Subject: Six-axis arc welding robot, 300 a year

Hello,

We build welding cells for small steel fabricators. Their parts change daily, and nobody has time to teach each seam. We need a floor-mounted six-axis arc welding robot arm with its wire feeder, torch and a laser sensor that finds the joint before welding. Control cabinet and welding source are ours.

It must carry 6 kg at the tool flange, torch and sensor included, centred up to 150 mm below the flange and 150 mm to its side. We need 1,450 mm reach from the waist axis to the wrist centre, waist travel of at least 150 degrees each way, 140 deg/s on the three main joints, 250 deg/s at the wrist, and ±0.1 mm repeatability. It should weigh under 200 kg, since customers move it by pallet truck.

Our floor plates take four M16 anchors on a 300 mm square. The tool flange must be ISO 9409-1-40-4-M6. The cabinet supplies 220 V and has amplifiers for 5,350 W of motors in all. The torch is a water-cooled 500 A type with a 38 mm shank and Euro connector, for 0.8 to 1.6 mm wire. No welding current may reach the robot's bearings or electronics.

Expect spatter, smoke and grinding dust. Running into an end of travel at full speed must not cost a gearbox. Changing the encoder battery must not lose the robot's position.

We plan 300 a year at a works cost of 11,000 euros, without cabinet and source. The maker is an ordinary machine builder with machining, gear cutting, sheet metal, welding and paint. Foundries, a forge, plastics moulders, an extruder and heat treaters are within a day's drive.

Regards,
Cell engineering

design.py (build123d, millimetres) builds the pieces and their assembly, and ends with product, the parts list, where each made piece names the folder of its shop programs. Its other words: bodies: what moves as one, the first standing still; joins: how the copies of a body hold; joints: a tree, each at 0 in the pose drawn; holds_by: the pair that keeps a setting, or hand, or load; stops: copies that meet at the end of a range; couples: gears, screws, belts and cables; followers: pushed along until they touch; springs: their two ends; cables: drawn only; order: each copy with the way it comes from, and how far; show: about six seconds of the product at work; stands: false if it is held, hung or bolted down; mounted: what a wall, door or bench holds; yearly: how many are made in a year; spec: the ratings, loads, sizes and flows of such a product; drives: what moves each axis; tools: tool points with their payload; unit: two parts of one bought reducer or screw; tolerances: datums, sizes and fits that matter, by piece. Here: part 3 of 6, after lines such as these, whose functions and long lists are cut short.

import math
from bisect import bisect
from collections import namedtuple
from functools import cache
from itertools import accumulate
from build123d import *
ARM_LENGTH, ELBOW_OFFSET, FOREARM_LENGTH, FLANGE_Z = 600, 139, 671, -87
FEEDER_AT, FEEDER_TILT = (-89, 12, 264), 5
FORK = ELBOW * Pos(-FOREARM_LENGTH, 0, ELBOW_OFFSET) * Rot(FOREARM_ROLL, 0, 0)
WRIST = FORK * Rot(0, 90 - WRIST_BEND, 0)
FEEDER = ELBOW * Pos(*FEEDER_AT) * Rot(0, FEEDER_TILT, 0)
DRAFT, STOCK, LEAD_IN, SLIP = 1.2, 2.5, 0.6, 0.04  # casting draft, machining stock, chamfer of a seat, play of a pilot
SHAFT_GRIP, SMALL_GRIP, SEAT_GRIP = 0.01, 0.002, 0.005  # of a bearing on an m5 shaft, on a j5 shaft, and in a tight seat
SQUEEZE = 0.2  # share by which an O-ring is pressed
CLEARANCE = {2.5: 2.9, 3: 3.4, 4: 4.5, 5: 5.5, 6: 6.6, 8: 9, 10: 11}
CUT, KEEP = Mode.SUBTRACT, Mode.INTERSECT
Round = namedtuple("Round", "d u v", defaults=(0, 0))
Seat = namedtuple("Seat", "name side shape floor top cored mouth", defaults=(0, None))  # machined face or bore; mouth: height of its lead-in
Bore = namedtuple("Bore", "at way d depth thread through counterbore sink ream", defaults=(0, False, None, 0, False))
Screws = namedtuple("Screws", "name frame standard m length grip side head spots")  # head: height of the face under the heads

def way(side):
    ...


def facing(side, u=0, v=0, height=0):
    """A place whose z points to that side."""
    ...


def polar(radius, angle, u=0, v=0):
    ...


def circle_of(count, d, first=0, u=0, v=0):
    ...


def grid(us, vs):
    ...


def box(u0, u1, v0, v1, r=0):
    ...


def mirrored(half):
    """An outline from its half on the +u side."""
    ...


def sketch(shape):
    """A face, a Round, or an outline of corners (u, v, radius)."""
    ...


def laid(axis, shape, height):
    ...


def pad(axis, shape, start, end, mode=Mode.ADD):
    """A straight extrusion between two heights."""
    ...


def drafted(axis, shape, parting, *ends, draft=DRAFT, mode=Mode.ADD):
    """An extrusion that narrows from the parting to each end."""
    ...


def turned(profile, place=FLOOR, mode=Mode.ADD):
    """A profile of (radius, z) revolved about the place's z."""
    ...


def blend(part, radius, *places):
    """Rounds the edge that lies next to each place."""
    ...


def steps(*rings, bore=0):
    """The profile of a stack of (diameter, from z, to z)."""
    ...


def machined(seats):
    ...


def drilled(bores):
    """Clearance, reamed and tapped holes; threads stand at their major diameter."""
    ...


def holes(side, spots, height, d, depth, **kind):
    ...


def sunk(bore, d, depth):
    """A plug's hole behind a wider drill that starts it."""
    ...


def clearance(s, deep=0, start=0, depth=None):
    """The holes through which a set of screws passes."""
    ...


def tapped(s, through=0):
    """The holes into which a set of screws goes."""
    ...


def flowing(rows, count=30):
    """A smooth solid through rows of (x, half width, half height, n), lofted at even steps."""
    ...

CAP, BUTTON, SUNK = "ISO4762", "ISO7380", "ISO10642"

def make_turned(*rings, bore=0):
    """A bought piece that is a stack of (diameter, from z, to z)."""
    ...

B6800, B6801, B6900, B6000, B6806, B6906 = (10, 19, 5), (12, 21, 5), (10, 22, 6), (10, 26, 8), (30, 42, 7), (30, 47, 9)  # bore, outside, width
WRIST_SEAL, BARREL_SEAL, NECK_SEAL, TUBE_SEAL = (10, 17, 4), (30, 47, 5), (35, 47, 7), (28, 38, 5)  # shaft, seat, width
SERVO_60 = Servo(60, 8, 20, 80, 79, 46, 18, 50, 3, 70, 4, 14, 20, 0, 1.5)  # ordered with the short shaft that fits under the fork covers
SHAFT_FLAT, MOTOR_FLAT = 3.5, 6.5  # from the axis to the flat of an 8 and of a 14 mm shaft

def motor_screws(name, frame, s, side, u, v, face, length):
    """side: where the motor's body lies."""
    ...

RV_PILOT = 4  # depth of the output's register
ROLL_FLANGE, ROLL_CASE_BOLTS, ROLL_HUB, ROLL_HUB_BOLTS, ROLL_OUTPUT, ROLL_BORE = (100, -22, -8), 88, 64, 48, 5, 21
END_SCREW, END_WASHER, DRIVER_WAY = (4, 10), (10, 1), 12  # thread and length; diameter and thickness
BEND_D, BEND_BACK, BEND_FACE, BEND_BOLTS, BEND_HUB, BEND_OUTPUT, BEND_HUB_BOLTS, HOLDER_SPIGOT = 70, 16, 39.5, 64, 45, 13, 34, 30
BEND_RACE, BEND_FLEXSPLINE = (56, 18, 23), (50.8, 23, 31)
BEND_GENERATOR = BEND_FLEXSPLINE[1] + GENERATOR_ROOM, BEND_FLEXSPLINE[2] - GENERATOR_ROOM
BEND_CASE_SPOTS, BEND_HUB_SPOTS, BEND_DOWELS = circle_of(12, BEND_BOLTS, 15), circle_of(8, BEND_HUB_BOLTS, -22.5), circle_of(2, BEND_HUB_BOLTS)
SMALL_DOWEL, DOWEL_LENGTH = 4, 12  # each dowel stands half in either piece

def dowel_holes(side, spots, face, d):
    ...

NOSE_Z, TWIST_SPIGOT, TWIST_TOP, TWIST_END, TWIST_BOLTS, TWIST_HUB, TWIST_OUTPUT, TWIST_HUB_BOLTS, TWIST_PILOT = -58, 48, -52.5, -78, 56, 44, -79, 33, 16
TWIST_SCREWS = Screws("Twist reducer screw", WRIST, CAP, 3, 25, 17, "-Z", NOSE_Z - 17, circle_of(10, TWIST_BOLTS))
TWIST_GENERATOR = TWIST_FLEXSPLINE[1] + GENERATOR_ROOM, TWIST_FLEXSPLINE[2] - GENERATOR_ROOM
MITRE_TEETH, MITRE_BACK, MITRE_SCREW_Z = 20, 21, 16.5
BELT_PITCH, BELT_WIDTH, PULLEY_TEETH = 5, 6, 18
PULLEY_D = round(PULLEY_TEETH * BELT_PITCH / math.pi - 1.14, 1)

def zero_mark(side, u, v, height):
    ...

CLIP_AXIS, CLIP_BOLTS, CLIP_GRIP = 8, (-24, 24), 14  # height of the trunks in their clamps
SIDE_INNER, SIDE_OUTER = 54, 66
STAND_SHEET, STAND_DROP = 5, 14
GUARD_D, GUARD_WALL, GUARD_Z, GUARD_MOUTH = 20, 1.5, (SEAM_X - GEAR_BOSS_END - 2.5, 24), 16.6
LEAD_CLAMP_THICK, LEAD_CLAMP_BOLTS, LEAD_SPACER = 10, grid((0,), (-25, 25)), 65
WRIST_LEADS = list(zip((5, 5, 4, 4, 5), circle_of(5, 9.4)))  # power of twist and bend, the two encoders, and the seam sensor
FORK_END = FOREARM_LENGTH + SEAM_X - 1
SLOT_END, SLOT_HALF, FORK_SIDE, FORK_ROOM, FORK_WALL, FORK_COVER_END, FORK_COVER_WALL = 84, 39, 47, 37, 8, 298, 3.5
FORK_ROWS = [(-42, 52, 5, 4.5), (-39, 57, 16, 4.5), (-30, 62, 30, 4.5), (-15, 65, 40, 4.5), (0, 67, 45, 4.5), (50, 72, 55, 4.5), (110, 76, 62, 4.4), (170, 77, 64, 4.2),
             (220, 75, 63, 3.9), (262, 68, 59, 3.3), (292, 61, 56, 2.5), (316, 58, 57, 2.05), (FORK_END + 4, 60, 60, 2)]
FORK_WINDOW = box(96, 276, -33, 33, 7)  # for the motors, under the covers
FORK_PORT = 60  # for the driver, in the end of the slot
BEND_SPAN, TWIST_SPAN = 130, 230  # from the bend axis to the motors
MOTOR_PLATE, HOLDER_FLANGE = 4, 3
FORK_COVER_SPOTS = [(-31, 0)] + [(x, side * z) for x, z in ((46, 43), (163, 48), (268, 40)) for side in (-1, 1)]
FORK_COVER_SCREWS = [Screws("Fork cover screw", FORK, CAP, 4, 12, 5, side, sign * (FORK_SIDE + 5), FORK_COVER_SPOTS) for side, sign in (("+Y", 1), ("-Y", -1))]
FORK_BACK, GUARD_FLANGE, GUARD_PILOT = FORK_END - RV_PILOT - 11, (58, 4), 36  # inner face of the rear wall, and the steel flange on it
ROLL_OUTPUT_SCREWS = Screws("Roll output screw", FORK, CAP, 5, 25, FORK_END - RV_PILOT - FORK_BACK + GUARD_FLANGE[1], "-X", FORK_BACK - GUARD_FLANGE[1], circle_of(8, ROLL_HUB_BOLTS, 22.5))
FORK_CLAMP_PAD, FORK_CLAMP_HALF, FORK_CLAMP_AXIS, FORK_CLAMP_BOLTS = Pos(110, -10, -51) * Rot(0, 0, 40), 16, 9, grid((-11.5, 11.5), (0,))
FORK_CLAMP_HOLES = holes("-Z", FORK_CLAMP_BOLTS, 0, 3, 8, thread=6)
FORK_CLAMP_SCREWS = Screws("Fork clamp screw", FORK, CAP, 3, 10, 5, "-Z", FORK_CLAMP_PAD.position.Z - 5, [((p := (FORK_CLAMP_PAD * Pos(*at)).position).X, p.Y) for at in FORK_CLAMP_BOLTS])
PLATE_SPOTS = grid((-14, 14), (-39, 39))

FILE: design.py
PLATE_SCREWS = [Screws("Motor plate screw", FORK, CAP, 4, 12, MOTOR_PLATE, side, sign * (FORK_SIDE + MOTOR_PLATE), [(span + x, z) for x, z in PLATE_SPOTS]) for side, sign, span in (("+Y", 1, BEND_SPAN), ("-Y", -1, TWIST_SPAN))]
WRIST_MOTOR_SCREWS = [motor_screws("Wrist motor screw", FORK, SERVO_60, side, span, 0, sign * FORK_SIDE, 12) for side, sign, span in (("-Y", 1, BEND_SPAN), ("+Y", -1, TWIST_SPAN))]
# The bend reducer lies on a seat that is faced through the cheek's bore, in the holding in which both cheeks are bored. Its twelve screws slip at 100 N m or more, twice its peak
CHEEK_BORE, CHEEK = 42, FORK_SIDE - BEND_FACE
BEND_CASE_SCREWS = Screws("Bend case screw", FORK, SUNK, 3, 16, CHEEK, "+Y", FORK_SIDE, BEND_CASE_SPOTS)
BEND_HOLDER_SCREWS = Screws("Bend holder screw", FORK, SUNK, 3, 10, HOLDER_FLANGE, "+Y", FORK_SIDE + HOLDER_FLANGE, grid((-12.5, 12.5), (-21.5, 21.5)))
TWIST_HOLDER_SCREWS = Screws("Twist holder screw", FORK, SUNK, 3, 10, HOLDER_FLANGE, "-Y", -FORK_SIDE - HOLDER_FLANGE, circle_of(8, 40, 22.5))
BEND_SEAT = Seat("seat of the bend reducer", "-Y", Round(BEND_D + 1), BEND_FACE, SLOT_HALF - 3)
CHEEK_HOLES = clearance(BEND_CASE_SCREWS) + tapped(BEND_HOLDER_SCREWS, CHEEK)
OUTLET, OUTLET_Z, OUTLET_SHEET = (216, 276, 21), 57, 2  # from x, to x, half width
OUTLET_SCREWS = Screws("Outlet plate screw", FORK, BUTTON, 3, 6, OUTLET_SHEET, "+Z", OUTLET_Z + OUTLET_SHEET, grid((OUTLET[0] + 5, OUTLET[1] - 4), (-17, 17)))
OUTLET_SOCKET, OUTLET_PLUGS = (235, 0), grid((260,), (-9, 9))
NAME_PLATE, NAME_PLATE_Z = (110, 132, 21), 60
NAME_PLATE_SCREWS = Screws("Name plate screw", FORK, BUTTON, 3, 5, 1, "+Z", NAME_PLATE_Z + 1, grid((121,), (-15, 15)))
SENSOR_LEAD_PORT, FORK_BELLY = (176, 16), -61.5  # socket and clip of the sensor's lead, in the underside
LEAD_D, LEAD_CLIP_AXIS, LEAD_CLIP_BOLT, LEAD_CLIP_GRIP = 5, 4, 9, 1.6
BELLY_CLIP_SCREW = Screws("Lead clip screw", FORK, BUTTON, 4, 8, LEAD_CLIP_GRIP, "-Z", FORK_BELLY - LEAD_CLIP_GRIP, [(116, SENSOR_LEAD_PORT[1] - LEAD_CLIP_BOLT)])
FORK_MARKS = zero_mark("+Z", FORK_END - 5, 0, 59.5) + zero_mark("-Y", FORK_END - 5, 0, -59.5) + zero_mark("+Z", 0, (SLOT_HALF + FORK_SIDE) / 2, 44.5)
FORK_SEATS = [
    *[seat for side, sign in (("+Y", 1), ("-Y", -1)) for seat in (
        Seat("step behind the cover", side, box(FORK_COVER_END - 22, FORK_COVER_END, -90, 90), sign * (FORK_SIDE + 4), sign * 64),
        Seat("seat of the cover", side, box(-70, FORK_COVER_END, -90, 90), sign * FORK_SIDE, sign * (FORK_SIDE + 4)))],
    Seat("bore of the bend holder", "+Y", Round(CHEEK_BORE), SLOT_HALF - 1, FORK_SIDE, 0, FORK_SIDE),
    Seat("bore of the bearing holder", "+Y", Round(HOLDER_SPIGOT), -FORK_SIDE - 1, 1 - SLOT_HALF),
    Seat("slot", "+Z", [(-70, -SLOT_HALF), (SLOT_END, -SLOT_HALF, 12), (SLOT_END, SLOT_HALF, 12), (-70, SLOT_HALF)], -64, 64),
    Seat("seat of the outlet plate", "+Z", box(OUTLET[0] - 0.5, OUTLET[1] + 0.5, -OUTLET[2] - 0.5, OUTLET[2] + 0.5, 5.5), OUTLET_Z, 65),
    Seat("opening of the outlet", "+Z", box(OUTLET[0] + 8, OUTLET[1] - 8, -15, 15, 6), 44, OUTLET_Z),
    Seat("seat of the name plate", "+Z", box(NAME_PLATE[0] - 0.5, NAME_PLATE[1] + 0.5, -NAME_PLATE[2] - 0.5, NAME_PLATE[2] + 0.5, 5.5), NAME_PLATE_Z, 65),
    Seat("rear face", "+X", Round(134), FORK_END, FORK_END + 5),
    Seat("register of the reducer", "+X", Round(ROLL_HUB), FORK_END - RV_PILOT, FORK_END, 0, FORK_END),
    Seat("register of the guard flange", "+X", Round(GUARD_PILOT), FORK_BACK - STOCK - 1, FORK_END - RV_PILOT),
    Seat("seat of the guard flange", "-X", Round(GUARD_FLANGE[0] + 1), FORK_BACK, FORK_BACK - 4),
    Seat("seat of the socket", "-Z", box(106, 190, 0, 28, 5.5), FORK_BELLY, FORK_BELLY - 4)]
FORK_HOLES = [*(b for s in FORK_COVER_SCREWS + PLATE_SCREWS for b in tapped(s, FORK_SIDE - FORK_ROOM)), *tapped(TWIST_HOLDER_SCREWS, FORK_SIDE - SLOT_HALF),
              *holes("+X", ROLL_OUTPUT_SCREWS.spots, FORK_END - RV_PILOT, CLEARANCE[5], FORK_END - RV_PILOT - FORK_BACK + STOCK, through=True),
              *tapped(OUTLET_SCREWS, 9), *tapped(NAME_PLATE_SCREWS, 9), *holes("-Z", [SENSOR_LEAD_PORT], FORK_BELLY, 12, 8, thread=8, through=True), *tapped(BELLY_CLIP_SCREW, 8), *clearance(FORK_CLAMP_SCREWS, 7)]


def fork_rows(wall):
    return [(x + wall * max(0, -x / 42), w - wall, h - wall * min(1, h / 22), n) for x, w, h, n in FORK_ROWS]


@cache
def fork_form(wall=0):
    return flowing(fork_rows(wall), 40)


@cache
def fork_skin():
    side, slot = FORK_SIDE + STOCK, SLOT_HALF - STOCK
    with BuildPart() as skin:
        add(fork_form())
        for sign in (-1, 1):
            pad("X", [(sign * (side + 1), 0), (sign * (side - 0.5), 70), (sign * 100, 70), (sign * 100, -70), (sign * (side - 0.5), -70)], -60, FORK_COVER_END - 4, CUT)
            pad("Y", [(250, -70), (FORK_COVER_END - 2, -70), (FORK_COVER_END - 3.5, 0), (FORK_COVER_END - 2, 70), (250, 70)], sign * (side + 1), sign * 100, CUT)
        pad("Y", [(400, -70), (FORK_END + 2, -70), (FORK_END + 3.5, 0), (FORK_END + 2, 70), (400, 70)], -70, 70, CUT)
        loft([laid("Z", box(-70, SLOT_END - STOCK + grow, -slot - grow, slot + grow, 12), z) for z, grow in ((-70, 0.8), (0, -0.8), (70, 0.8))], ruled=True, mode=CUT)
    return skin.part


def fork_clamp_plan(grow=0):
    return box(-FORK_CLAMP_HALF - grow, FORK_CLAMP_HALF + grow, -LEAD_CLAMP_THICK / 2 - grow, LEAD_CLAMP_THICK / 2 + grow, 3 + grow)


@cache
def fork_room():
    with BuildPart() as room:
        add(fork_form(FORK_WALL))
        pad("Z", box(SLOT_END + 7, FORK_BACK - STOCK, -FORK_ROOM, FORK_ROOM, 4), -70, 52, KEEP)
        pad("Y", FORK_WINDOW, -FORK_SIDE - 40, FORK_SIDE + 40)
        pad("X", Round(FORK_PORT), SLOT_END - 35, SLOT_END + 12)
        with BuildPart(mode=Mode.PRIVATE) as clamp_pad:
            drafted("Z", fork_clamp_plan(1), -5, 0, draft=3)
        add(FORK_CLAMP_PAD * clamp_pad.part, mode=CUT)
    return room.part


@cache
def make_fork():
    with BuildPart() as fork:
        add(fork_skin())
        add(fork_room(), mode=CUT)
        machined([*FORK_SEATS, BEND_SEAT])
        drilled(FORK_HOLES + CHEEK_HOLES + FORK_MARKS)
    return fork.part


# z runs forward from the seam, as on the guard tube, which is glued in against the shoulder.
GUARD_FLANGE_Z = FORK_END + 1 - FORK_BACK
GUARD_FLANGE_PROFILE = [(GUARD_D / 2 + LEAD_IN, GUARD_FLANGE_Z - 10), ((GUARD_PILOT - SLIP) / 2 - LEAD_IN, GUARD_FLANGE_Z - 10), ((GUARD_PILOT - SLIP) / 2, GUARD_FLANGE_Z - 10 + LEAD_IN), ((GUARD_PILOT - SLIP) / 2, GUARD_FLANGE_Z),
                        (GUARD_FLANGE[0] / 2, GUARD_FLANGE_Z), (GUARD_FLANGE[0] / 2, GUARD_FLANGE_Z + GUARD_FLANGE[1]), (13, GUARD_FLANGE_Z + GUARD_FLANGE[1]), (13, GUARD_Z[1] + 3),
                        (GUARD_MOUTH / 2, GUARD_Z[1] + 3, 2.5), (GUARD_MOUTH / 2, GUARD_Z[1]), ((GUARD_D + SLIP) / 2, GUARD_Z[1]), ((GUARD_D + SLIP) / 2, GUARD_FLANGE_Z - 10 + LEAD_IN)]
GUARD_FLANGE_HOLES = holes("+Z", ROLL_OUTPUT_SCREWS.spots, GUARD_FLANGE_Z + GUARD_FLANGE[1], CLEARANCE[5], GUARD_FLANGE[1], through=True)


@cache
def make_guard_flange():
    with BuildPart() as flange:
        turned(GUARD_FLANGE_PROFILE)
        drilled(GUARD_FLANGE_HOLES)
    return flange.part


@cache
def make_fork_clamp():
    """Split block with a rubber insert for the wrist's five leads, which run along y, and two threaded inserts in its foot."""
    with BuildPart() as clamp:
        pad("Z", fork_clamp_plan(), 0, 2 * FORK_CLAMP_AXIS)
        for d, (u, v) in WRIST_LEADS:
            pad("Y", Round(d, u, FORK_CLAMP_AXIS + v), -LEAD_CLAMP_THICK / 2, LEAD_CLAMP_THICK / 2, CUT)
        drilled(FORK_CLAMP_HOLES)
    return clamp.part


@cache
def make_lead_clip():
    """P-clip for a lead that runs along y."""
    with BuildPart() as clip:
        pad("Y", Round(2 * LEAD_CLIP_AXIS, 0, LEAD_CLIP_AXIS), -5, 5)
        pad("Y", box(0, LEAD_CLIP_BOLT + 5, 0, LEAD_CLIP_GRIP), -5, 5)
        pad("Y", Round(LEAD_D, 0, LEAD_CLIP_AXIS), -5, 5, CUT)
        drilled(holes("+Z", [(LEAD_CLIP_BOLT, 0)], LEAD_CLIP_GRIP, CLEARANCE[4], LEAD_CLIP_GRIP, through=True))
    return clip.part


FORK_COVER_SEATS = [Seat("rim", "-Y", box(-80, 340, -100, 100), FORK_SIDE, FORK_SIDE - 5)]
FORK_COVER_HOLES = clearance(FORK_COVER_SCREWS[0], 22)


@cache
def fork_cover_casting():
    with BuildPart() as cover:
        add(fork_form())
        pad("Z", [(-60, FORK_SIDE - STOCK), (FORK_COVER_END - 0.6, FORK_SIDE - STOCK), (FORK_COVER_END - 1.6, 90), (-60, 90)], -80, 80, KEEP)
        with BuildPart(mode=CUT) as room:
            add(fork_form(FORK_COVER_WALL))
            pad("Z", [(-60, 30), (FORK_COVER_END - 5, 30), (FORK_COVER_END - 7, 90), (-60, 90)], -80, 80, KEEP)
            for x, z in FORK_COVER_SPOTS:
                lug = box(x - 7, x + 7, z - math.copysign(5.5, z), z + math.copysign(22, z), 5) if z else box(x - 20, x + 5.8, -6.5, 6.5, 5)
                drafted("Y", lug, 80, 30, draft=0.6, mode=CUT)
    return cover.part


@cache
def make_fork_cover():
    with BuildPart() as cover:
        add(fork_cover_casting())
        machined(FORK_COVER_SEATS)
        drilled(FORK_COVER_HOLES)
    return cover.part


@cache
def make_outlet_plate():
    with BuildPart() as plate:
        pad("Z", box(*OUTLET[:2], -OUTLET[2], OUTLET[2], 5), OUTLET_Z, OUTLET_Z + OUTLET_SHEET)
        drilled(clearance(OUTLET_SCREWS) + holes("+Z", [OUTLET_SOCKET], OUTLET_SCREWS.head, 16, OUTLET_SHEET, through=True) + holes("+Z", OUTLET_PLUGS, OUTLET_SCREWS.head, 10, OUTLET_SHEET, through=True))
    return plate.part


@cache
def make_name_plate():
    with BuildPart() as plate:
        pad("Z", box(*NAME_PLATE[:2], -NAME_PLATE[2], NAME_PLATE[2], 5), NAME_PLATE_Z, NAME_PLATE_SCREWS.head)
        drilled(clearance(NAME_PLATE_SCREWS))
    return plate.part


@cache
def make_outlet_cap():
    with BuildPart() as socket:
        turned([(0, -10), (7, -10), (9, -OUTLET_SHEET), (8.2, -OUTLET_SHEET), (8.2, 0), (12, 0), (12, 4), (9, 9, 3), (0, 9)])
    return socket.part


# ---------------------------------------------------------------- wrist drives inside the fork
MOTOR_PLATE_HOLES = holes("+Z", circle_of(4, SERVO_60.bolts, 45), MOTOR_PLATE, 4, MOTOR_PLATE, thread=MOTOR_PLATE, through=True)
# z of the holders and their shafts runs outward from the fork's side. A bearing slides in from each end, against the land that carries the lip seal which keeps the grease off the belt.
Holder = namedtuple("Holder", "end land profile holes")
HOLDER_FIT, HOLDER_BORE, LAND_TOP = HOLDER_SPIGOT - 0.02, WRIST_SEAL[1], HOLDER_FLANGE - B6800[2]
WRIST_BEARING_Y = -23.5  # inner face of the bearing on which the wrist turns, on the twist side's holder


def bearing_holder(end, flange, screws, *step):
    """step: the corners between spigot and flange."""
    land = end + 2 + B6801[2]
    outside = [(HOLDER_FIT / 2 - LEAD_IN, end), (HOLDER_FIT / 2, end + 1.6), *step, (flange / 2, 0), (flange / 2, HOLDER_FLANGE)]
    inside = [(B6800[1] / 2 + 0.4, HOLDER_FLANGE), (B6800[1] / 2, HOLDER_FLANGE - 0.4), (B6800[1] / 2, LAND_TOP), (HOLDER_BORE / 2 + 0.3, LAND_TOP), (HOLDER_BORE / 2, LAND_TOP - 0.8), (HOLDER_BORE / 2, land),
              (B6801[1] / 2, land), (B6801[1] / 2, end + 0.4), (B6801[1] / 2 + 0.4, end)]
    return Holder(end, land, outside + inside, holes("+Z", screws.spots, HOLDER_FLANGE, CLEARANCE[3], HOLDER_FLANGE, through=True, sink=6.8))


BEND_PILOT, BEND_HOLDER_FLAT = (CHEEK_BORE - 0.02, 0.3 - CHEEK), -24.5  # in the cheek: diameter and end; the flat clears the cover's boss
BEND_HOLDER = bearing_holder(BEND_FLEXSPLINE[2] - FORK_SIDE, 57, BEND_HOLDER_SCREWS, (HOLDER_FIT / 2, BEND_PILOT[1]), (BEND_PILOT[0] / 2, BEND_PILOT[1]), (BEND_PILOT[0] / 2, 0))
TWIST_HOLDER = bearing_holder(-WRIST_BEARING_Y - FORK_SIDE, 49, TWIST_HOLDER_SCREWS, (HOLDER_FIT / 2, 0))
PULLEY_LENGTH, PULLEY_FLANGE, PULLEY_GROOVE, PULLEY_SCREW_Z = 9.5, (31, 0.7, 1.7), (3.2, 2.1), 5.6  # groove: width, depth
Pulley = namedtuple("Pulley", "profile holes")
SHAFT_PULLEY, MOTOR_PULLEY = (Pulley(steps((d + 4, 0, PULLEY_FLANGE[1]), PULLEY_FLANGE, (PULLEY_D, PULLEY_FLANGE[2], PULLEY_LENGTH), bore=d + 0.03),
                                     holes("+X", [(0, PULLEY_SCREW_Z)], PULLEY_D / 2, 3, wall := (PULLEY_D - d) / 2 + 1, thread=wall, through=True)) for d in (8, SERVO_60.shaft))
SHAFT_END, SHAFT_COLLAR, SHAFT_CONE = HOLDER_FLANGE + PULLEY_LENGTH, 14, (0.3, 0.9)  # the lead-in of a ground seat: depth and length


def shaft(*rings, ground=()):
    """A stack of (diameter, from z, to z) with a chamfer at each end, and a cone at the open end of each ground seat."""
    (_, start), (a, _), *middle, (b, end), _ = steps(*rings)
    corners, (depth, length) = [], SHAFT_CONE
    for last, (r, z), following in zip([(a, start), *middle], middle, [*middle[1:], (b, end)]):
        seat = any(2 * r == d for d, *_ in ground)
        corners += [(r - depth, z), (r, z + length)] if seat and last[0] < r else [(r, z - length), (r - depth, z)] if seat and following[0] < r else [(r, z)]
    return [(0, start), (a - 0.4, start), (a, start + 0.4), *corners, (b, end - 0.4), (b - 0.4, end), (0, end)]


def input_seats(holder):
    """The inner bearing's seat is the larger, so that no ring is pushed over the seal's track, which is hardened. The seats are j5 and the bearings C3, so these keep their play."""
    step = holder.land + SHAFT_CONE[1]
    return (B6801[0] + SMALL_GRIP, holder.land - B6801[2], step), (B6800[0] + SMALL_GRIP, step, HOLDER_FLANGE - 0.3)


BEND_STUB, CROSS_STUB = (BEND_GENERATOR[0] + 0.4 - FORK_SIDE, BEND_GENERATOR[1] - FORK_SIDE), (8 - FORK_SIDE, MITRE_BACK - FORK_SIDE)
BEND_SEATS, CROSS_SEATS = input_seats(BEND_HOLDER), input_seats(TWIST_HOLDER)
BEND_SHAFT, CROSS_SHAFT = (shaft((8, *stub), (SHAFT_COLLAR, stub[1], seats[0][1]), *seats, (8, seats[1][2], SHAFT_END), ground=seats) for stub, seats in ((BEND_STUB, BEND_SEATS), (CROSS_STUB, CROSS_SEATS)))
BEND_SHAFT_FLATS = [BEND_STUB, (HOLDER_FLANGE + 2, SHAFT_END)]
CROSS_SHAFT_FLATS = [(CROSS_STUB[0], CROSS_STUB[1] - 1), (HOLDER_FLANGE + 2, SHAFT_END)]
SEAL_TRACK = (LAND_TOP - 1 - WRIST_SEAL[2], LAND_TOP - 1)
TWIST_BEARING_Z = TWIST_TOP + B6000[2]
# The twist shaft runs in two bearings: the lower one locates it, the upper one floats in its seat, close under the mitre gear.
# The end screw clamps the lower inner ring through the wave generator and a sleeve, which stands proud of the seat's end
TWIST_COLLAR, GENERATOR_SLEEVE_BORE, SLEEVE_PROUD = 13, 10.1, 0.5

GENERATOR_SLEEVE = steps((TWIST_COLLAR, TWIST_GENERATOR[1], TWIST_TOP), bore=GENERATOR_SLEEVE_BORE)
UPPER_BEARING_Z, TWIST_STUB = -MITRE_BACK - 1 - B6900[2], (TWIST_GENERATOR[0] + 0.4, TWIST_GENERATOR[1] + SLEEVE_PROUD)
TWIST_SEATS = (B6000[0] + SMALL_GRIP, TWIST_STUB[1], TWIST_BEARING_Z), (B6900[0] + SMALL_GRIP, UPPER_BEARING_Z, -MITRE_BACK)  # ground
TWIST_SHAFT = shaft((8, *TWIST_STUB), TWIST_SEATS[0], (TWIST_COLLAR, TWIST_BEARING_Z, UPPER_BEARING_Z), TWIST_SEATS[1], (8, -MITRE_BACK, -8), ground=TWIST_SEATS)
TWIST_SHAFT_FLATS = [TWIST_STUB, (1 - MITRE_BACK, -8)]
BEND_SHAFT_HOLES, TWIST_SHAFT_HOLES = (holes("-Z", [(0, 0)], stub[0], END_SCREW[0], END_SCREW[1] + 2.5, thread=END_SCREW[1]) for stub in (BEND_STUB, TWIST_STUB))


def flatted_shaft(profile, flats, bores=()):
    with BuildPart() as piece:
        turned(profile)
        for start, end in flats:
            pad("Z", box(SHAFT_FLAT, 6, -5, 5), start, end, CUT)
        if bores:
            drilled(bores)
    return piece.part


def make_bend_shaft():
    return flatted_shaft(BEND_SHAFT, BEND_SHAFT_FLATS, BEND_SHAFT_HOLES)


def make_cross_shaft():
    return flatted_shaft(CROSS_SHAFT, CROSS_SHAFT_FLATS)


def make_twist_shaft():
    return flatted_shaft(TWIST_SHAFT, TWIST_SHAFT_FLATS, TWIST_SHAFT_HOLES)


def make_generator_sleeve():
    with BuildPart() as sleeve:
        turned(GENERATOR_SLEEVE)
    return sleeve.part


@cache
def make_bearing_holder():
    with BuildPart() as holder:
        turned(TWIST_HOLDER.profile)
        drilled(TWIST_HOLDER.holes)
    return holder.part


@cache
def make_bend_holder():
    with BuildPart() as holder:
        turned(BEND_HOLDER.profile)
        pad("Z", box(BEND_HOLDER_FLAT - 10, BEND_HOLDER_FLAT, -20, 20), 0, HOLDER_FLANGE, CUT)
        drilled(BEND_HOLDER.holes)
    return holder.part


def toothed_pulley(p):
    with BuildPart() as pulley:
        turned(p.profile)
        with BuildSketch(Plane.XY.offset(PULLEY_FLANGE[2])):
            with PolarLocations(PULLEY_D / 2 - PULLEY_GROOVE[1] + 3, PULLEY_TEETH):
                SlotOverall(6, PULLEY_GROOVE[0])
        extrude(amount=PULLEY_LENGTH, mode=CUT)
        drilled(p.holes)
    return pulley.part


@cache
def make_pulley():
    return toothed_pulley(SHAFT_PULLEY)


@cache
def make_motor_pulley():
    return toothed_pulley(MOTOR_PULLEY)


@cache
def make_motor_plate():
    with BuildPart() as plate:
        with BuildSketch():
            add(sketch(mirrored([(21, -44, 4), (31, -30, 4), (31, 30, 4), (21, 44, 4)])))
            Circle(SERVO_60.spigot / 2 + 0.1, mode=CUT)
            with Locations(*PLATE_SPOTS):
                SlotCenterToCenter(3, CLEARANCE[4], mode=CUT)  # for tensioning the belt
        extrude(amount=MOTOR_PLATE)
        drilled(MOTOR_PLATE_HOLES)
    return plate.part


# ================================================================ wrist
BARREL_D, BARREL_HALF, NOSE_D, WRIST_WEB, GEAR_ROOM = 82, 38, 66, 17, 45
# Six screws hold the bend reducer's output by friction up to 90 N m, and two dowels keep its place beyond that; the twist shaft lies over its other two holes
# The register alone centres that output: both dowels are diamond pins, pressed in with their lands square to the radius, so that they only clock it and take torque
BEND_OUTPUT_SCREWS = Screws("Bend output screw", WRIST, CAP, 6, 25, WRIST_WEB, "-Y", BEND_OUTPUT - WRIST_WEB, BEND_HUB_SPOTS[:6])
# The twist reducer seats on its flange alone: its spigot ends short of the register's floor, and shuts the fixed bearing's outer ring in without pinching it.
TWIST_REGISTER_RELIEF, TWIST_RING_PLAY = 0.3, 0.1
TWIST_REGISTER_FLOOR = TWIST_TOP + TWIST_REGISTER_RELIEF
WRIST_SEATS = [
    Seat("reducer side", "+Y", Round(94), BARREL_HALF, BARREL_HALF + 5, 60),
    Seat("room of the reducer", "+Y", Round(BEND_D + 2), BEND_BACK - 1, BARREL_HALF),
    Seat("register of the reducer", "+Y", Round(BEND_HUB), BEND_OUTPUT, BEND_BACK - 1, 0, BEND_BACK - 1),
    Seat("bearing side", "-Y", Round(94), -BARREL_HALF, -BARREL_HALF - 5, 28),
    Seat("room of the gears", "-Y", Round(GEAR_ROOM), BEND_OUTPUT_SCREWS.head, -BARREL_HALF),
    Seat("seat of bearing and seal", "-Y", Round(B6906[1] - SEAT_GRIP), WRIST_BEARING_Y, -BARREL_HALF, GEAR_ROOM, -BARREL_HALF),
    Seat("end of the nose", "-Z", Round(96), NOSE_Z, NOSE_Z - 4),
    Seat("register of the twist reducer", "-Z", Round(TWIST_SPIGOT), TWIST_REGISTER_FLOOR, NOSE_Z, 0, NOSE_Z),
    Seat("seat of the upper bearing", "-Z", Round(B6900[1] + 0.01), -5, TWIST_REGISTER_FLOOR),
    Seat("seat of the twist bearing", "-Z", Round(B6000[1]), TWIST_BEARING_Z + TWIST_RING_PLAY, TWIST_REGISTER_FLOOR, B6900[1], TWIST_REGISTER_FLOOR)]
# The room of the gears is filled through one plug while the other lets the air out. A lip seal shuts it outside the bearing; liquid gasket seals the flanges of both reducers and of the bearing holders.
WRIST_PLUGS = [Bore(Vector(0, -13, 0) + way(side) * (BARREL_D / 2 - 1), -way(side), 6, 19, 9) for side in ("+Z", "+X")]
WRIST_WEB_HOLES = clearance(BEND_OUTPUT_SCREWS) + holes("-Y", [(0, 0)], BEND_OUTPUT_SCREWS.head, DRIVER_WAY, WRIST_WEB, through=True)
WRIST_RIM_HOLES = [*(b for port in WRIST_PLUGS for b in sunk(port, 9, 3)), *zero_mark("-X", 11, 0, -BARREL_D / 2), *zero_mark("-X", 0, NOSE_Z + 4, -38)]
WRIST_HOLES = WRIST_WEB_HOLES + WRIST_RIM_HOLES + tapped(TWIST_SCREWS) + dowel_holes("+Y", BEND_DOWELS, BEND_OUTPUT, SMALL_DOWEL)


@cache
def wrist_casting():
    with BuildPart() as body:
        drafted("Y", Round(BARREL_D), 0, -BARREL_HALF - STOCK, BARREL_HALF + STOCK)
        drafted_end = mirrored([(0, NOSE_Z - STOCK - 1), (50, NOSE_Z - STOCK + 0.3), (50, 50)])
        with BuildPart():                                                # the nose
            turned(steps((NOSE_D, NOSE_Z - 6, -10)))
            pad("X", drafted_end, -50, 50, KEEP)
        blend(body, 2, *((0, side * NOSE_D / 2, -BARREL_D / 2) for side in (-1, 1)))
        with BuildPart():                                                # its two ribs
            drafted("Y", mirrored([(38, NOSE_Z - 6), (38, NOSE_Z + 8, 10), (30, -15)]), 0, -9, 9, draft=2)
            pad("X", drafted_end, -50, 50, KEEP)
        drafted("Y", Round(66), BARREL_HALF + STOCK, BEND_BACK + 2, draft=2, mode=CUT)
        drafted("Y", Round(GEAR_ROOM - 2 * STOCK), -BARREL_HALF - STOCK, BEND_OUTPUT_SCREWS.head - STOCK, draft=2, mode=CUT)
    return body.part


@cache
def make_wrist_body():
    with BuildPart() as body:
        add(wrist_casting())
        machined(WRIST_SEATS)
        drilled(WRIST_HOLES)
    return body.part


# ---------------------------------------------------------------- tool flange, ISO 9409-1-40-4-M6, and the insulating spacer on it
FLANGE_D, FLANGE_BOLTS, FLANGE_RECESS, FLANGE_DOWEL = 50, 40, 25, 6
SPACER_D, SPACER_END, BRACKET_THICK = 56, -106, 14
BRACKET_BOLTS = 38  # circle of the bracket's screws
FLANGE_PROFILE = [(FLANGE_RECESS / 2 + 0.4, FLANGE_Z), (FLANGE_D / 2 - 0.5, FLANGE_Z), (FLANGE_D / 2, FLANGE_Z + 0.5), (FLANGE_D / 2, TWIST_OUTPUT), (TWIST_PILOT / 2 + 0.4, TWIST_OUTPUT), (TWIST_PILOT / 2, TWIST_OUTPUT - 0.4),
                  (TWIST_PILOT / 2, FLANGE_Z + 4), (FLANGE_RECESS / 2, FLANGE_Z + 4), (FLANGE_RECESS / 2, FLANGE_Z + 0.4)]
FLANGE_SCREWS = Screws("Flange screw", WRIST, CAP, 3, 10, 4.5, "-Z", TWIST_OUTPUT - 4.5, circle_of(8, TWIST_HUB_BOLTS, 22.5))
# The spacer is of laminate and keeps the welding current out of the wrist. One set of screws and a dowel hold it to the flange, another set holds the bracket to it,
# and 4 of air or 5 of laminate lie between any two of them
TOOL_SCREW, TOOL_WASHER, SPACER_WEB = (6, 16), (12, 1.6), 7  # captive washers spread the heads' load on the laminate
TOOL_SCREWS = Screws("Tool screw", WRIST, CAP, TOOL_SCREW[0], TOOL_SCREW[1] - TOOL_WASHER[1], SPACER_WEB, "-Z", FLANGE_Z - SPACER_WEB, circle_of(4, FLANGE_BOLTS, 45))
BRACKET_SCREWS = Screws("Bracket screw", WRIST, CAP, 6, 20, 8.5, "-Z", SPACER_END - 8.5, circle_of(4, BRACKET_BOLTS)[1:])
DOWEL_AT, BRACKET_DOWELS = polar(FLANGE_BOLTS / 2, 0), circle_of(2, 18)
FLANGE_HOLES = clearance(FLANGE_SCREWS, FLANGE_SCREWS.head - FLANGE_Z) + tapped(TOOL_SCREWS, TWIST_OUTPUT - FLANGE_Z) + holes("-Z", [DOWEL_AT], FLANGE_Z, FLANGE_DOWEL, TWIST_OUTPUT - FLANGE_Z, through=True, ream=True)
FLANGE_MARK = zero_mark("-X", 0, (FLANGE_Z + TWIST_OUTPUT) / 2, -FLANGE_D / 2)
SPACER_PROFILE = [(0, SPACER_END), (SPACER_D / 2 - 0.5, SPACER_END), (SPACER_D / 2, SPACER_END + 0.5), (SPACER_D / 2, FLANGE_Z - 1), (SPACER_D / 2 - 1, FLANGE_Z), ((FLANGE_RECESS - SLIP) / 2, FLANGE_Z),
                  ((FLANGE_RECESS - SLIP) / 2, FLANGE_Z + 2.5), (FLANGE_RECESS / 2 - 0.5, FLANGE_Z + 3), (0, FLANGE_Z + 3)]
SPACER_HOLES = [*(b._replace(counterbore=(TOOL_WASHER[0] + 0.5, TOOL_SCREWS.head - SPACER_END)) for b in clearance(TOOL_SCREWS)), *tapped(BRACKET_SCREWS),
                *dowel_holes("-Z", BRACKET_DOWELS, SPACER_END, FLANGE_DOWEL), *dowel_holes("+Z", [DOWEL_AT], FLANGE_Z, FLANGE_DOWEL)]


@cache
def make_tool_flange():
    with BuildPart() as flange:
        turned(FLANGE_PROFILE)
        drilled(FLANGE_HOLES + FLANGE_MARK)
    return flange.part


@cache
def make_tool_spacer():
    with BuildPart() as spacer:
        turned(SPACER_PROFILE)
        drilled(SPACER_HOLES)
    return spacer.part


# ================================================================ torch, bracket and seam sensor
LEG_X, LEG_END, LEG_HALF = -96, -228, 16
TORCH_X, TORCH_D, TORCH_BEND, TORCH_KNEE, TORCH_NECK_D = -133, 38, 26, -400, 16
HOLDER_Z = (-252, -224, -192)
# A laminate plate, sleeves on its screws and ceramic dowels insulate the sensor from the holder, so that no welding current can pass the spacer by the sensor's lead
HOLDER_BACK, HOLDER_HALF, SENSOR_PLATE, SLEEVE_D, SLEEVE_FLANGE, SENSOR_DOWEL_LENGTH = -158, 39, 3, 7, (11, 2), 14
SENSOR_X, SENSOR_Y, SENSOR_Z, SENSOR_LID = (HOLDER_BACK - SENSOR_PLATE - 68, HOLDER_BACK - SENSOR_PLATE), (-86, 72), (-306, -224), 6
BRACKET_SIDE = [(30, SPACER_END), (LEG_X, SPACER_END, 18), (LEG_X, LEG_END), (LEG_X + BRACKET_THICK, LEG_END), (LEG_X + BRACKET_THICK, SPACER_END - BRACKET_THICK, 6), (30, SPACER_END - BRACKET_THICK)]
BRACKET_PLAN = [(27, -26, 25), (27, 26, 25), (-14, 26, 14), (-55, LEG_HALF, 20), (LEG_X - 1, LEG_HALF), (LEG_X - 1, -LEG_HALF), (-55, -LEG_HALF, 20), (-14, -26, 14)]
LEG_SCREWS = Screws("Holder screw", WRIST, CAP, 6, 16, 7.5, "+X", LEG_X + 7.5, grid((0,), (-202, -219)))
CLAMP_SCREW = Screws("Torch clamp screw", WRIST, CAP, 6, 25, 13, "+X", TORCH_X + 12, [(32, -238)])
LOCK_ANGLE, LOCK_Z, LOCK_POCKET = 245, -214, 1.5  # its tip enters a pocket in the torch, which then cannot drop out
LOCK_SCREW = Bore(Vector(*polar(28, LOCK_ANGLE, TORCH_X, 0), LOCK_Z), Vector(*polar(-1, LOCK_ANGLE)), 8, 10, 10, True)
# Dowels on bare joint faces keep the tool point: two under the holder, two under the sensor, and a diamond pin in the torch's shoulder, its lands square to the radius
LEG_DOWELS, SENSOR_DOWELS, TORCH_DOWEL = [(-10, -197), (10, -223)], grid((-21,), (-229, -247)), (TORCH_X + 25, 0)
BRACKET_CLIP_SCREW = Screws("Lead clip screw", WRIST, BUTTON, 4, 8, LEAD_CLIP_GRIP, "+Y", LEG_HALF + LEAD_CLIP_GRIP, [(-74, SPACER_END - BRACKET_THICK / 2)])
SLEEVE_LENGTH = CLAMP_SCREW.head - HOLDER_BACK
SENSOR_SCREWS = Screws("Sensor screw", WRIST, CAP, 5, 50, SENSOR_PLATE + SLEEVE_LENGTH + SLEEVE_FLANGE[1], "+X", CLAMP_SCREW.head + SLEEVE_FLANGE[1], grid((-32,), (-232, -244)))
SENSOR_FACET, SENSOR_ROOF, SENSOR_BACK, SENSOR_BASE = 16, 6, 9, SENSOR_Z[0] - SENSOR_LID
SENSOR_LID_SCREWS = Screws("Sensor lid screw", WRIST, SUNK, 3, 12, SENSOR_LID, "-Z", SENSOR_BASE,
                           [(SENSOR_X[0] + 8, SENSOR_Y[0] + 14.5), *grid((SENSOR_X[0] + 4.5, SENSOR_X[1] - 4.5), (SENSOR_Y[0] + 4.5, SENSOR_Y[1] - 4.5))[1:]])
SHIELD_Y, SHIELD_Z, SHIELD_THICK = (-43, 7), (SENSOR_BASE, -240), 24
SHIELD_SCREWS = Screws("Shield screw", WRIST, CAP, 3, 25, SHIELD_THICK - 4, "-X", SENSOR_X[0] - SHIELD_THICK + 4, grid((SHIELD_Y[0] + 6, SHIELD_Y[1] - 6), (SHIELD_Z[1] - 6, SHIELD_Z[0] + 20)))
# The sensor makes a 3D scan of the joint before the weld. The laser's stripe lies along x, square to the 76 baseline, and its mirror sweeps it along y;
# laser and camera lean in by 9 degrees each, so that their axes meet ahead of the torch, at the height of the wire's tip
MODULE_HALF, BASELINE, TOE_IN, MODULE_SCREWS_Z = 14.5, 76, 9, (24, 44)
OPTICS_X = SENSOR_X[1] - SENSOR_BACK - MODULE_HALF
WINDOWS = grid((OPTICS_X,), (-BASELINE / 2, BASELINE / 2))
OPTICS = [Pos(x, y, SENSOR_Z[0]) * Rot(-math.copysign(TOE_IN, y), 0, 0) for x, y in WINDOWS]  # camera and laser
OPTICS_SCREWS = Screws("Optics screw", WRIST, SUNK, 3, 16, SENSOR_BACK, "+X", SENSOR_X[1], [tuple((place * Pos(0, 0, z)).position)[1:] for place in OPTICS for z in MODULE_SCREWS_Z])
PROCESSOR_SCREW = Screws("Processor screw", WRIST, BUTTON, 4, 12, SENSOR_ROOF, "+Z", SENSOR_Z[1], [(OPTICS_X, -5)])
SENSOR_SOCKET, AIR_PORTS = (OPTICS_X, -27), grid((-196, -175), (-66,))  # in the roof; cooling air goes in at one port and out at the other
# The protective glasses lie in the lid from outside, each on an O-ring, and are changed by taking off the guard under them.
WINDOW_D, WINDOW_THICK, WINDOW_RING, APERTURE, GUARD_SHEET = 24, 2, (21, 1.5), 20, 2
WINDOW_FLOOR = SENSOR_BASE + WINDOW_THICK + (1 - SQUEEZE) * WINDOW_RING[1]
WINDOW_SCREWS = Screws("Window guard screw", WRIST, CAP, 3, 8, GUARD_SHEET, "-Z", SENSOR_BASE - GUARD_SHEET, grid((OPTICS_X,), (-20, 20)))
HOLDER_NOSE = [(-111, -26, 8), (-102, -LEG_HALF - 1, 6), (LEG_X, 1 - LEG_HALF), (LEG_X, LEG_HALF - 1), (-102, LEG_HALF + 1, 6), (-111, 26, 8)]
HOLDER_COLLAR = [(HOLDER_BACK, -26, 22), *HOLDER_NOSE, (HOLDER_BACK, 26, 22)]
HOLDER_CLAMP = [(HOLDER_BACK, -HOLDER_HALF, 2), (TORCH_X + 12, -HOLDER_HALF, 2), (TORCH_X + 12, -26, 0), *HOLDER_NOSE, (TORCH_X + 12, 26, 0), (TORCH_X + 12, HOLDER_HALF, 2), (HOLDER_BACK, HOLDER_HALF, 2)]
HOLDER_SLIT = 2
SENSOR_PLAN = [(SENSOR_X[0], SENSOR_Y[0] + SENSOR_FACET, 2), (SENSOR_X[0] + SENSOR_FACET, SENSOR_Y[0], 2), *box(*SENSOR_X, *SENSOR_Y, 2)[1:]]
SHIELD_PLAN = box(*SHIELD_Y, *SHIELD_Z, 3)
SENSOR_ROOM = Seat("room", "-Z", [(SENSOR_X[0] + 5, SENSOR_Y[0] + 12, 20), *box(SENSOR_X[0] + 5, SENSOR_X[1] - SENSOR_BACK, SENSOR_Y[0] + 12, SENSOR_Y[1] - 6, 11)[1:]], SENSOR_Z[1] - SENSOR_ROOF, SENSOR_Z[0])
WINDOW_SEATS = [Seat("seat of a window", "-Z", Round(WINDOW_D + 0.2, *at), WINDOW_FLOOR, SENSOR_BASE, APERTURE) for at in WINDOWS]
SHIELD_RECESS = Seat("recess", "+X", box(SHIELD_Y[0] + 12, SHIELD_Y[1] - 12, SHIELD_Z[0] - 10, SHIELD_Z[1] - 6, 5.5), SENSOR_X[0] - SHIELD_THICK + 3, SENSOR_X[0])
SHIELD_SLOTS = [Seat("slot", "-X", box(y - 2.2, y + 2.2, SHIELD_Z[0] - 5, SHIELD_Z[0] + 14, 2.1), SENSOR_X[0] - SHIELD_THICK + 4, SENSOR_X[0] - SHIELD_THICK) for y in (SHIELD_Y[0] + 6, SHIELD_Y[1] - 6)]
BRACKET_HOLES = [*clearance(BRACKET_SCREWS, BRACKET_THICK - BRACKET_SCREWS.grip), *holes("-Z", BRACKET_DOWELS, SPACER_END - BRACKET_THICK, FLANGE_DOWEL, BRACKET_THICK, through=True, ream=True),
                 *clearance(LEG_SCREWS, BRACKET_THICK - LEG_SCREWS.grip), *holes("+X", LEG_DOWELS, LEG_X + BRACKET_THICK, SMALL_DOWEL, BRACKET_THICK, through=True, ream=True), *tapped(BRACKET_CLIP_SCREW)]
TORCH_HOLDER_HOLES = [*tapped(LEG_SCREWS), *clearance(CLAMP_SCREW, depth=11), *tapped(CLAMP_SCREW, 24), LOCK_SCREW, *holes("+X", SENSOR_SCREWS.spots, CLAMP_SCREW.head, SLEEVE_D, SLEEVE_LENGTH, through=True),
                      *dowel_holes("+X", LEG_DOWELS, LEG_X, SMALL_DOWEL), *dowel_holes("-X", SENSOR_DOWELS, HOLDER_BACK, SMALL_DOWEL), *dowel_holes("-Z", [TORCH_DOWEL], HOLDER_Z[0], SMALL_DOWEL)]
SENSOR_CASE_HOLES = [*tapped(SENSOR_SCREWS, SENSOR_BACK), *tapped(SENSOR_LID_SCREWS), *tapped(SHIELD_SCREWS, 5), *clearance(OPTICS_SCREWS), *dowel_holes("+X", SENSOR_DOWELS, SENSOR_X[1], SMALL_DOWEL), *clearance(PROCESSOR_SCREW),
                     *(b for m, spots in ((12, [SENSOR_SOCKET]), (5, AIR_PORTS)) for b in holes("+Z", spots, SENSOR_Z[1], m, SENSOR_ROOF, thread=SENSOR_ROOF, through=True))]
SENSOR_PLATE_HOLES = [b for spots, d in ((SENSOR_SCREWS.spots, CLEARANCE[5]), (SENSOR_DOWELS, SMALL_DOWEL + 0.2)) for b in holes("+X", spots, HOLDER_BACK, d, SENSOR_PLATE, through=True)]
SENSOR_LID_HOLES = [*clearance(SENSOR_LID_SCREWS), *tapped(WINDOW_SCREWS, SENSOR_LID), *holes("+Z", WINDOWS, SENSOR_Z[0], APERTURE, SENSOR_LID, through=True)]


@cache
def make_torch_bracket():
    with BuildPart() as bracket:
        pad("Y", BRACKET_SIDE, -30, 30)
        pad("Z", BRACKET_PLAN, LEG_END, SPACER_END, KEEP)
        drilled(BRACKET_HOLES)
    return bracket.part


@cache
def make_torch_holder():
    with BuildPart() as holder:
        pad("Z", HOLDER_CLAMP, *HOLDER_Z[:2])
        pad("Z", HOLDER_COLLAR, *HOLDER_Z[1:])
        pad("Z", Round(TORCH_D, TORCH_X, 0), HOLDER_Z[0], HOLDER_Z[2], CUT)
        pad("Z", box(TORCH_X - HOLDER_SLIT / 2, TORCH_X + HOLDER_SLIT / 2, 0, 45), HOLDER_Z[0], HOLDER_Z[2], CUT)
        drilled(TORCH_HOLDER_HOLES)
    return holder.part


@cache
def make_sensor_insulator():
    with BuildPart() as plate:
        pad("X", box(-HOLDER_HALF, HOLDER_HALF, *HOLDER_Z[:2]), SENSOR_X[1], HOLDER_BACK)
        drilled(SENSOR_PLATE_HOLES)
    return plate.part


def make_insulating_sleeve():
    return make_turned((SLEEVE_D - 0.1, 0.5 - SLEEVE_LENGTH, 0), (SLEEVE_FLANGE[0], 0, SLEEVE_FLANGE[1]), bore=5.2)


@cache
def make_sensor_case():
    with BuildPart() as case:
        pad("Z", SENSOR_PLAN, *SENSOR_Z)
        machined([SENSOR_ROOM])
        drilled(SENSOR_CASE_HOLES)
    return case.part


@cache
def make_sensor_lid():
    with BuildPart() as lid:
        pad("Z", SENSOR_PLAN, SENSOR_BASE, SENSOR_Z[0])
        machined(WINDOW_SEATS)
        drilled(SENSOR_LID_HOLES)
    return lid.part


SHIELD_HOLES = clearance(SHIELD_SCREWS, SHIELD_THICK - SHIELD_SCREWS.grip)


@cache
def make_sensor_shield():
    with BuildPart() as shield:
        pad("X", SHIELD_PLAN, SENSOR_X[0] - SHIELD_THICK, SENSOR_X[0])
        machined([SHIELD_RECESS, *SHIELD_SLOTS])
        drilled(SHIELD_HOLES)
    return shield.part


@cache
def make_window_guard():
    """Its tongue reaches under the shield."""
    x0, x1, y0, y1, half = OPTICS_X - 18, OPTICS_X + 18, SHIELD_Y[0] + 10, SHIELD_Y[1] - 10, BASELINE / 2 + 18
    with BuildPart() as guard:
        pad("Z", [(x0, -half, 6), (x1, -half, 6), (x1, half, 6), (x0, half, 6), (x0, y1, 3), (SENSOR_X[0] - SHIELD_THICK - 2, y1, 3), (SENSOR_X[0] - SHIELD_THICK - 2, y0, 3), (x0, y0, 3)], SENSOR_BASE - GUARD_SHEET, SENSOR_BASE)
        drilled(clearance(WINDOW_SCREWS) + holes("+Z", WINDOWS, SENSOR_BASE, APERTURE, GUARD_SHEET, through=True))
    return guard.part


MODULE_HOLES, PROCESSOR_HOLE = holes("+X", grid((0,), MODULE_SCREWS_Z), MODULE_HALF, 3, 10, thread=8), holes("+Z", [(0, 0)], 0, 4, 10, thread=8)
CAMERA_WIDTH, LASER_WIDTH, PROCESSOR_WIDTH = 29, 20, 22


@cache
def make_optics_module(across, lens):
    """Camera or laser: it looks along -z, and has two tapped holes in its side."""
    with BuildPart() as module:
        pad("Z", box(-MODULE_HALF, MODULE_HALF, -across / 2, across / 2, 2), 16, 54)
        pad("Z", Round(lens), 4, 16)
        pad("Z", Round(lens - 6), 4, 6, CUT)
        drilled(MODULE_HOLES)
    return module.part


@cache
def make_processor():
    """It hangs under the roof, with its side against the back wall."""
    with BuildPart() as module:
        pad("Z", box(-30, MODULE_HALF, -PROCESSOR_WIDTH / 2, PROCESSOR_WIDTH / 2, 2), -70, 0)
        drilled(PROCESSOR_HOLE)
    return module.part


@cache
def make_air_fitting():
    with BuildPart() as fitting:
        turned(steps((5, -4, 0), (10, 0, 8), (8, 8, 9), (11, 9, 10.5), bore=2.5))
        pad("Z", Round(6), 2, 10.5, CUT)
    return fitting.part


TORCH = Pos(TORCH_X, 0, 0)
TORCH_TIP = TORCH * Pos(0, 0, TORCH_KNEE) * Rot(0, -TORCH_BEND, 0)  # the nozzle points along its -z
SLEEVE_Z, NOZZLE_Z, WIRE_TIP = (-88, -64), -152, -166
NECK_SCREWS = Screws("Torch neck screw", WRIST * TORCH * Rot(0, 0, -30), CAP, 4, 12, 0, "+X", TORCH_NECK_D / 2 + 12, grid((-5,), (-332, -343)))  # in the nut that holds the neck
NECK_HOLES = [Bore(Vector(*polar(NECK_SCREWS.head, -30, *polar(y, 60)), z), Vector(*polar(-1, -30)), 4, 13, 13, True) for y, z in NECK_SCREWS.spots]


@cache
def make_torch_body():
    with BuildPart() as body:
        turned([(0, -328), (TORCH_D / 2, -328), (TORCH_D / 2, -187), (17, -185), (17, -174), (13, -170), (13, -162), (9, -160), (9, -148), (7.5, -147), (7.5, -138), (0, -138)])
        pad("Z", [polar(23, 60 * k) + (2,) for k in range(6)], -348, -328)
        # shoulder with an ear for the dowel
        pad("Z", Round(TORCH_D + 6), HOLDER_Z[0] - DOWEL_LENGTH / 2, HOLDER_Z[0])
        pad("Z", box(0, TORCH_DOWEL[0] - TORCH_X + 5, -6, 6, 4), HOLDER_Z[0] - DOWEL_LENGTH / 2, HOLDER_Z[0])
        pad("Z", Round(SMALL_DOWEL + 0.02, TORCH_DOWEL[0] - TORCH_X, 0), HOLDER_Z[0] - DOWEL_LENGTH / 2, HOLDER_Z[0], CUT)
        pad("Z", Round(TORCH_NECK_D), -348, -330, CUT)
        pad("Z", Round(5), -330, -138, CUT)
        for d, z, floor in ((6, -180, 14), (LOCK_SCREW.d + 0.3, LOCK_Z, TORCH_D / 2 - LOCK_POCKET)):
            turned(steps((d, floor, TORCH_D)), Rot(0, 0, LOCK_ANGLE) * facing("+X", 0, z), CUT)
        drilled(NECK_HOLES)
    return body.part


@cache
def make_torch_neck():
    end = (Pos(0, 0, TORCH_KNEE) * Rot(0, -TORCH_BEND, 0) * Pos(0, 0, SLEEVE_Z[0])).position
    with BuildPart() as neck:
        with BuildLine() as path:
            FilletPolyline((0, 0, -330), (0, 0, TORCH_KNEE), end, radius=80)
        with BuildSketch(Plane.XY.offset(-330)):
            Circle(TORCH_NECK_D / 2)
            Circle(2.5, mode=CUT)
        sweep(path=path.wire())
    return neck.part


@cache
def make_torch_nozzle():
    with BuildPart() as nozzle:
        turned([(9.5, SLEEVE_Z[0]), (9.5, NOZZLE_Z + 22), (7.5, NOZZLE_Z), (6, NOZZLE_Z), (8, NOZZLE_Z + 22), (8, SLEEVE_Z[0] - 8), (5, SLEEVE_Z[0] - 8), (5, SLEEVE_Z[0])])
    return nozzle.part


def make_contact_tip():
    with BuildPart() as tip:
        turned([(0, WIRE_TIP), (0.6, WIRE_TIP), (0.6, NOZZLE_Z + 1), (2, NOZZLE_Z + 1), (4, NOZZLE_Z + 8), (4, SLEEVE_Z[0] - 14), (5, SLEEVE_Z[0] - 14), (5, SLEEVE_Z[0]), (0, SLEEVE_Z[0])])
    return tip.part


# ================================================================ wire feeder
CASE_LENGTH, CASE_HALF, CASE_HEIGHT, CASE_CHAMFER, CASE_SHEET, CASE_BEND = 308, 81, 204, 26, 1.5, 1.5
DOOR_EDGE, DOOR_STEP, DOOR_GAP = -20, 113, 1
PARTITION_Y, PARTITION_X, INSULATOR = -14, (46, 254), 6  # its face toward the door; the plate on it keeps the live wire drive off the case
WIRE_Y, WIRE_Z = -46, 83
HINGE_X, LATCH_AT, LATCH_CUT_OUT = (70, 230), (155, 50), (24, 44)
KEEPER_Y, KEEPER_TOP = -78, 33
RAIL_Y, RAIL_X, RAIL_WIDTH = (-54, 36), (34, 210), 20

FEET = grid((18, CASE_LENGTH - 14), (-62, 46))
STAND_FACE = SIDE_OUTER - FEEDER_AT[1]
STAND_X, STAND_NEAR, GUSSET_X, GUSSET = (2, 215), -66, (2, 138), (46, 44)
# A bracket on the stand holds the trunks where the lower arm never passes, and sends them outward past it
BRACKET_CLAMP_AT, BRACKET_HALF = (148, -146), 31  # as (y, z)
STAND_CLIP_SCREWS = Screws("Bracket clamp screw", FEEDER, CAP, 5, 20, CLIP_GRIP, "+X", STAND_X[0] + STAND_SHEET + CLIP_GRIP, [(BRACKET_CLAMP_AT[0], BRACKET_CLAMP_AT[1] + v) for v in CLIP_BOLTS])
HARNESS_BRACKET_HOLES = tapped(STAND_CLIP_SCREWS, STAND_SHEET)
HINGE_SPOTS = grid((-17, 17), (-13, 13))
HINGE_SCREWS = Screws("Hinge screw", FEEDER, SUNK, 3, 10, 5, "+Z", CASE_HEIGHT + 5, [(x + u, DOOR_EDGE + v) for x in HINGE_X for u, v in HINGE_SPOTS])
RAIL_UPPER_SCREWS = [Screws(name, FEEDER, BUTTON, 5, length, grip, "+Z", grip, grid((84, 198), (y,)))
                     for name, length, grip, y in (("Partition screw", 14, 2 * CASE_SHEET, RAIL_Y[0]), ("Rail upper screw", 12, CASE_SHEET, RAIL_Y[1]))]
RAIL_LOWER_SCREWS = Screws("Rail lower screw", FEEDER, BUTTON, 5, 16, STAND_SHEET, "-Z", -STAND_DROP - STAND_SHEET, grid((60, 170), RAIL_Y))
EURO_SPOTS = [(WIRE_Y + 34, WIRE_Z + 22), (WIRE_Y - 20, WIRE_Z + 22), (WIRE_Y + 20, WIRE_Z - 24)]
EURO_SCREWS = Screws("Torch socket screw", FEEDER, BUTTON, 4, 6, CASE_SHEET, "-X", 0, EURO_SPOTS)
COUPLINGS, SIGNAL_SOCKET = grid((6, 34), (22,)), (-40, 24)
SIGNAL_SCREWS = Screws("Signal socket screw", FEEDER, BUTTON, 4, 6, CASE_SHEET, "-X", 0, [(SIGNAL_SOCKET[0] + 20, SIGNAL_SOCKET[1] - 3), (SIGNAL_SOCKET[0] + 22, SIGNAL_SOCKET[1] + 22)])
GAS_INLET, FEEDER_SOCKET, POWER_SOCKET = (1, 50), (44, 120), (44, 70)  # in the back
POWER_D, POWER_KEYS, POWER_NUT = 30, (36, 5), (41, 8)  # two keys in notches of the panel take the twist of the welding plug: span and width; locknut: across flats and height
STOP_SOCKET = (30, 66)  # in the floor: the lead of the torch's shock sensor leaves here for the robot's harness
# hoses for gas and cooling water, each on a tail with an ear clamp
HOSE_BORE, HOSE_D, TAIL_D, TAIL, PASSAGE = 6, 10, 6.5, 14, 3
HOSE_START, VALVE_LENGTH, GAS_TAIL_X, GAS_LANE = 14, 42, 29, (-4, 28)  # where a hose begins, from its fitting's wall
GAS_TAIL = Location(Plane((GAS_TAIL_X, WIRE_Y, WIRE_Z), z_dir=(0, GAS_LANE[0] - WIRE_Y, GAS_LANE[1] - WIRE_Z))) * Pos(0, 0, 17)
GAS_PORT = (GAS_TAIL * Pos(0, 0, -9)).position  # in line with the torch socket's gas hole
# wire drive
ROLL_X, ROLL_D, ROLL_WIDTH, ROLL_BORE_D, DRIVE_PLATE = 105, 30, 10, 10, 8
FEED_AXIS_Z = WIRE_Z + 0.15 - ROLL_D / 2  # in its groove every wire lies within 0.3 of the guides' axis
PRESSURE_AXIS_Z = FEED_AXIS_Z + ROLL_D
PLATE_BACK = PARTITION_Y - INSULATOR
PLATE_FACE = PLATE_BACK - DRIVE_PLATE
INSULATOR_X, INSULATOR_Z = (58, 190), (14, 136)
INSULATOR_SCREWS = Screws("Insulating plate screw", FEEDER, BUTTON, 4, 10, INSULATOR, "-Y", PLATE_BACK, grid((INSULATOR_X[0] + 8, INSULATOR_X[1] - 8), (INSULATOR_Z[0] + 8, INSULATOR_Z[1] - 8)))
FEED_MOTOR_SCREWS = Screws("Feed motor screw", FEEDER, SUNK, 5, 25, DRIVE_PLATE + INSULATOR, "-Y", PLATE_FACE, circle_of(3, 44, 90, ROLL_X, FEED_AXIS_Z))
# The feed roll is keyed, and a thumb screw holds it against the shaft's shoulder. Turned over, it brings its other groove to the wire:
# the deep one takes 1.2 and 1.6 wire, which stand 0.17 and 0.95 proud, the shallow one 0.8 and 1.0, with 0.13 and 0.53.
GROOVE_ANGLE, GROOVE_FLOOR, GROOVE_OFFSET, ROLL_KEY = 40, 0.5, 2.5, (3, 6.2)  # key: width, reach from the axis
FEED_GROOVES = ((-GROOVE_OFFSET, 1.5), (GROOVE_OFFSET, 0.75))  # place and depth
ROLL_KEYWAY = (ROLL_KEY[0] + 0.05, ROLL_KEY[1] + 0.2)
ROLL_SEAT = PARTITION_Y - WIRE_Y - GROOVE_OFFSET - ROLL_WIDTH / 2  # from the motor's face
FEED_ROLL_PROFILE = steps((ROLL_D, -ROLL_WIDTH / 2, ROLL_WIDTH / 2), bore=ROLL_BORE_D + 0.03)
# Both ends of a guide are funnelled, and its nose reaches to 9 from the nip.
GUIDE_LENGTH, GUIDE_GAP, GUIDE_HEAD, GUIDE_BORE, FUNNEL_ANGLE, FUNNELS = 40, 9, 4, 2.5, 60, (4, 8)
FUNNEL_DEPTHS = [(d - GUIDE_BORE) / 2 / math.tan(math.radians(FUNNEL_ANGLE / 2)) for d in FUNNELS]
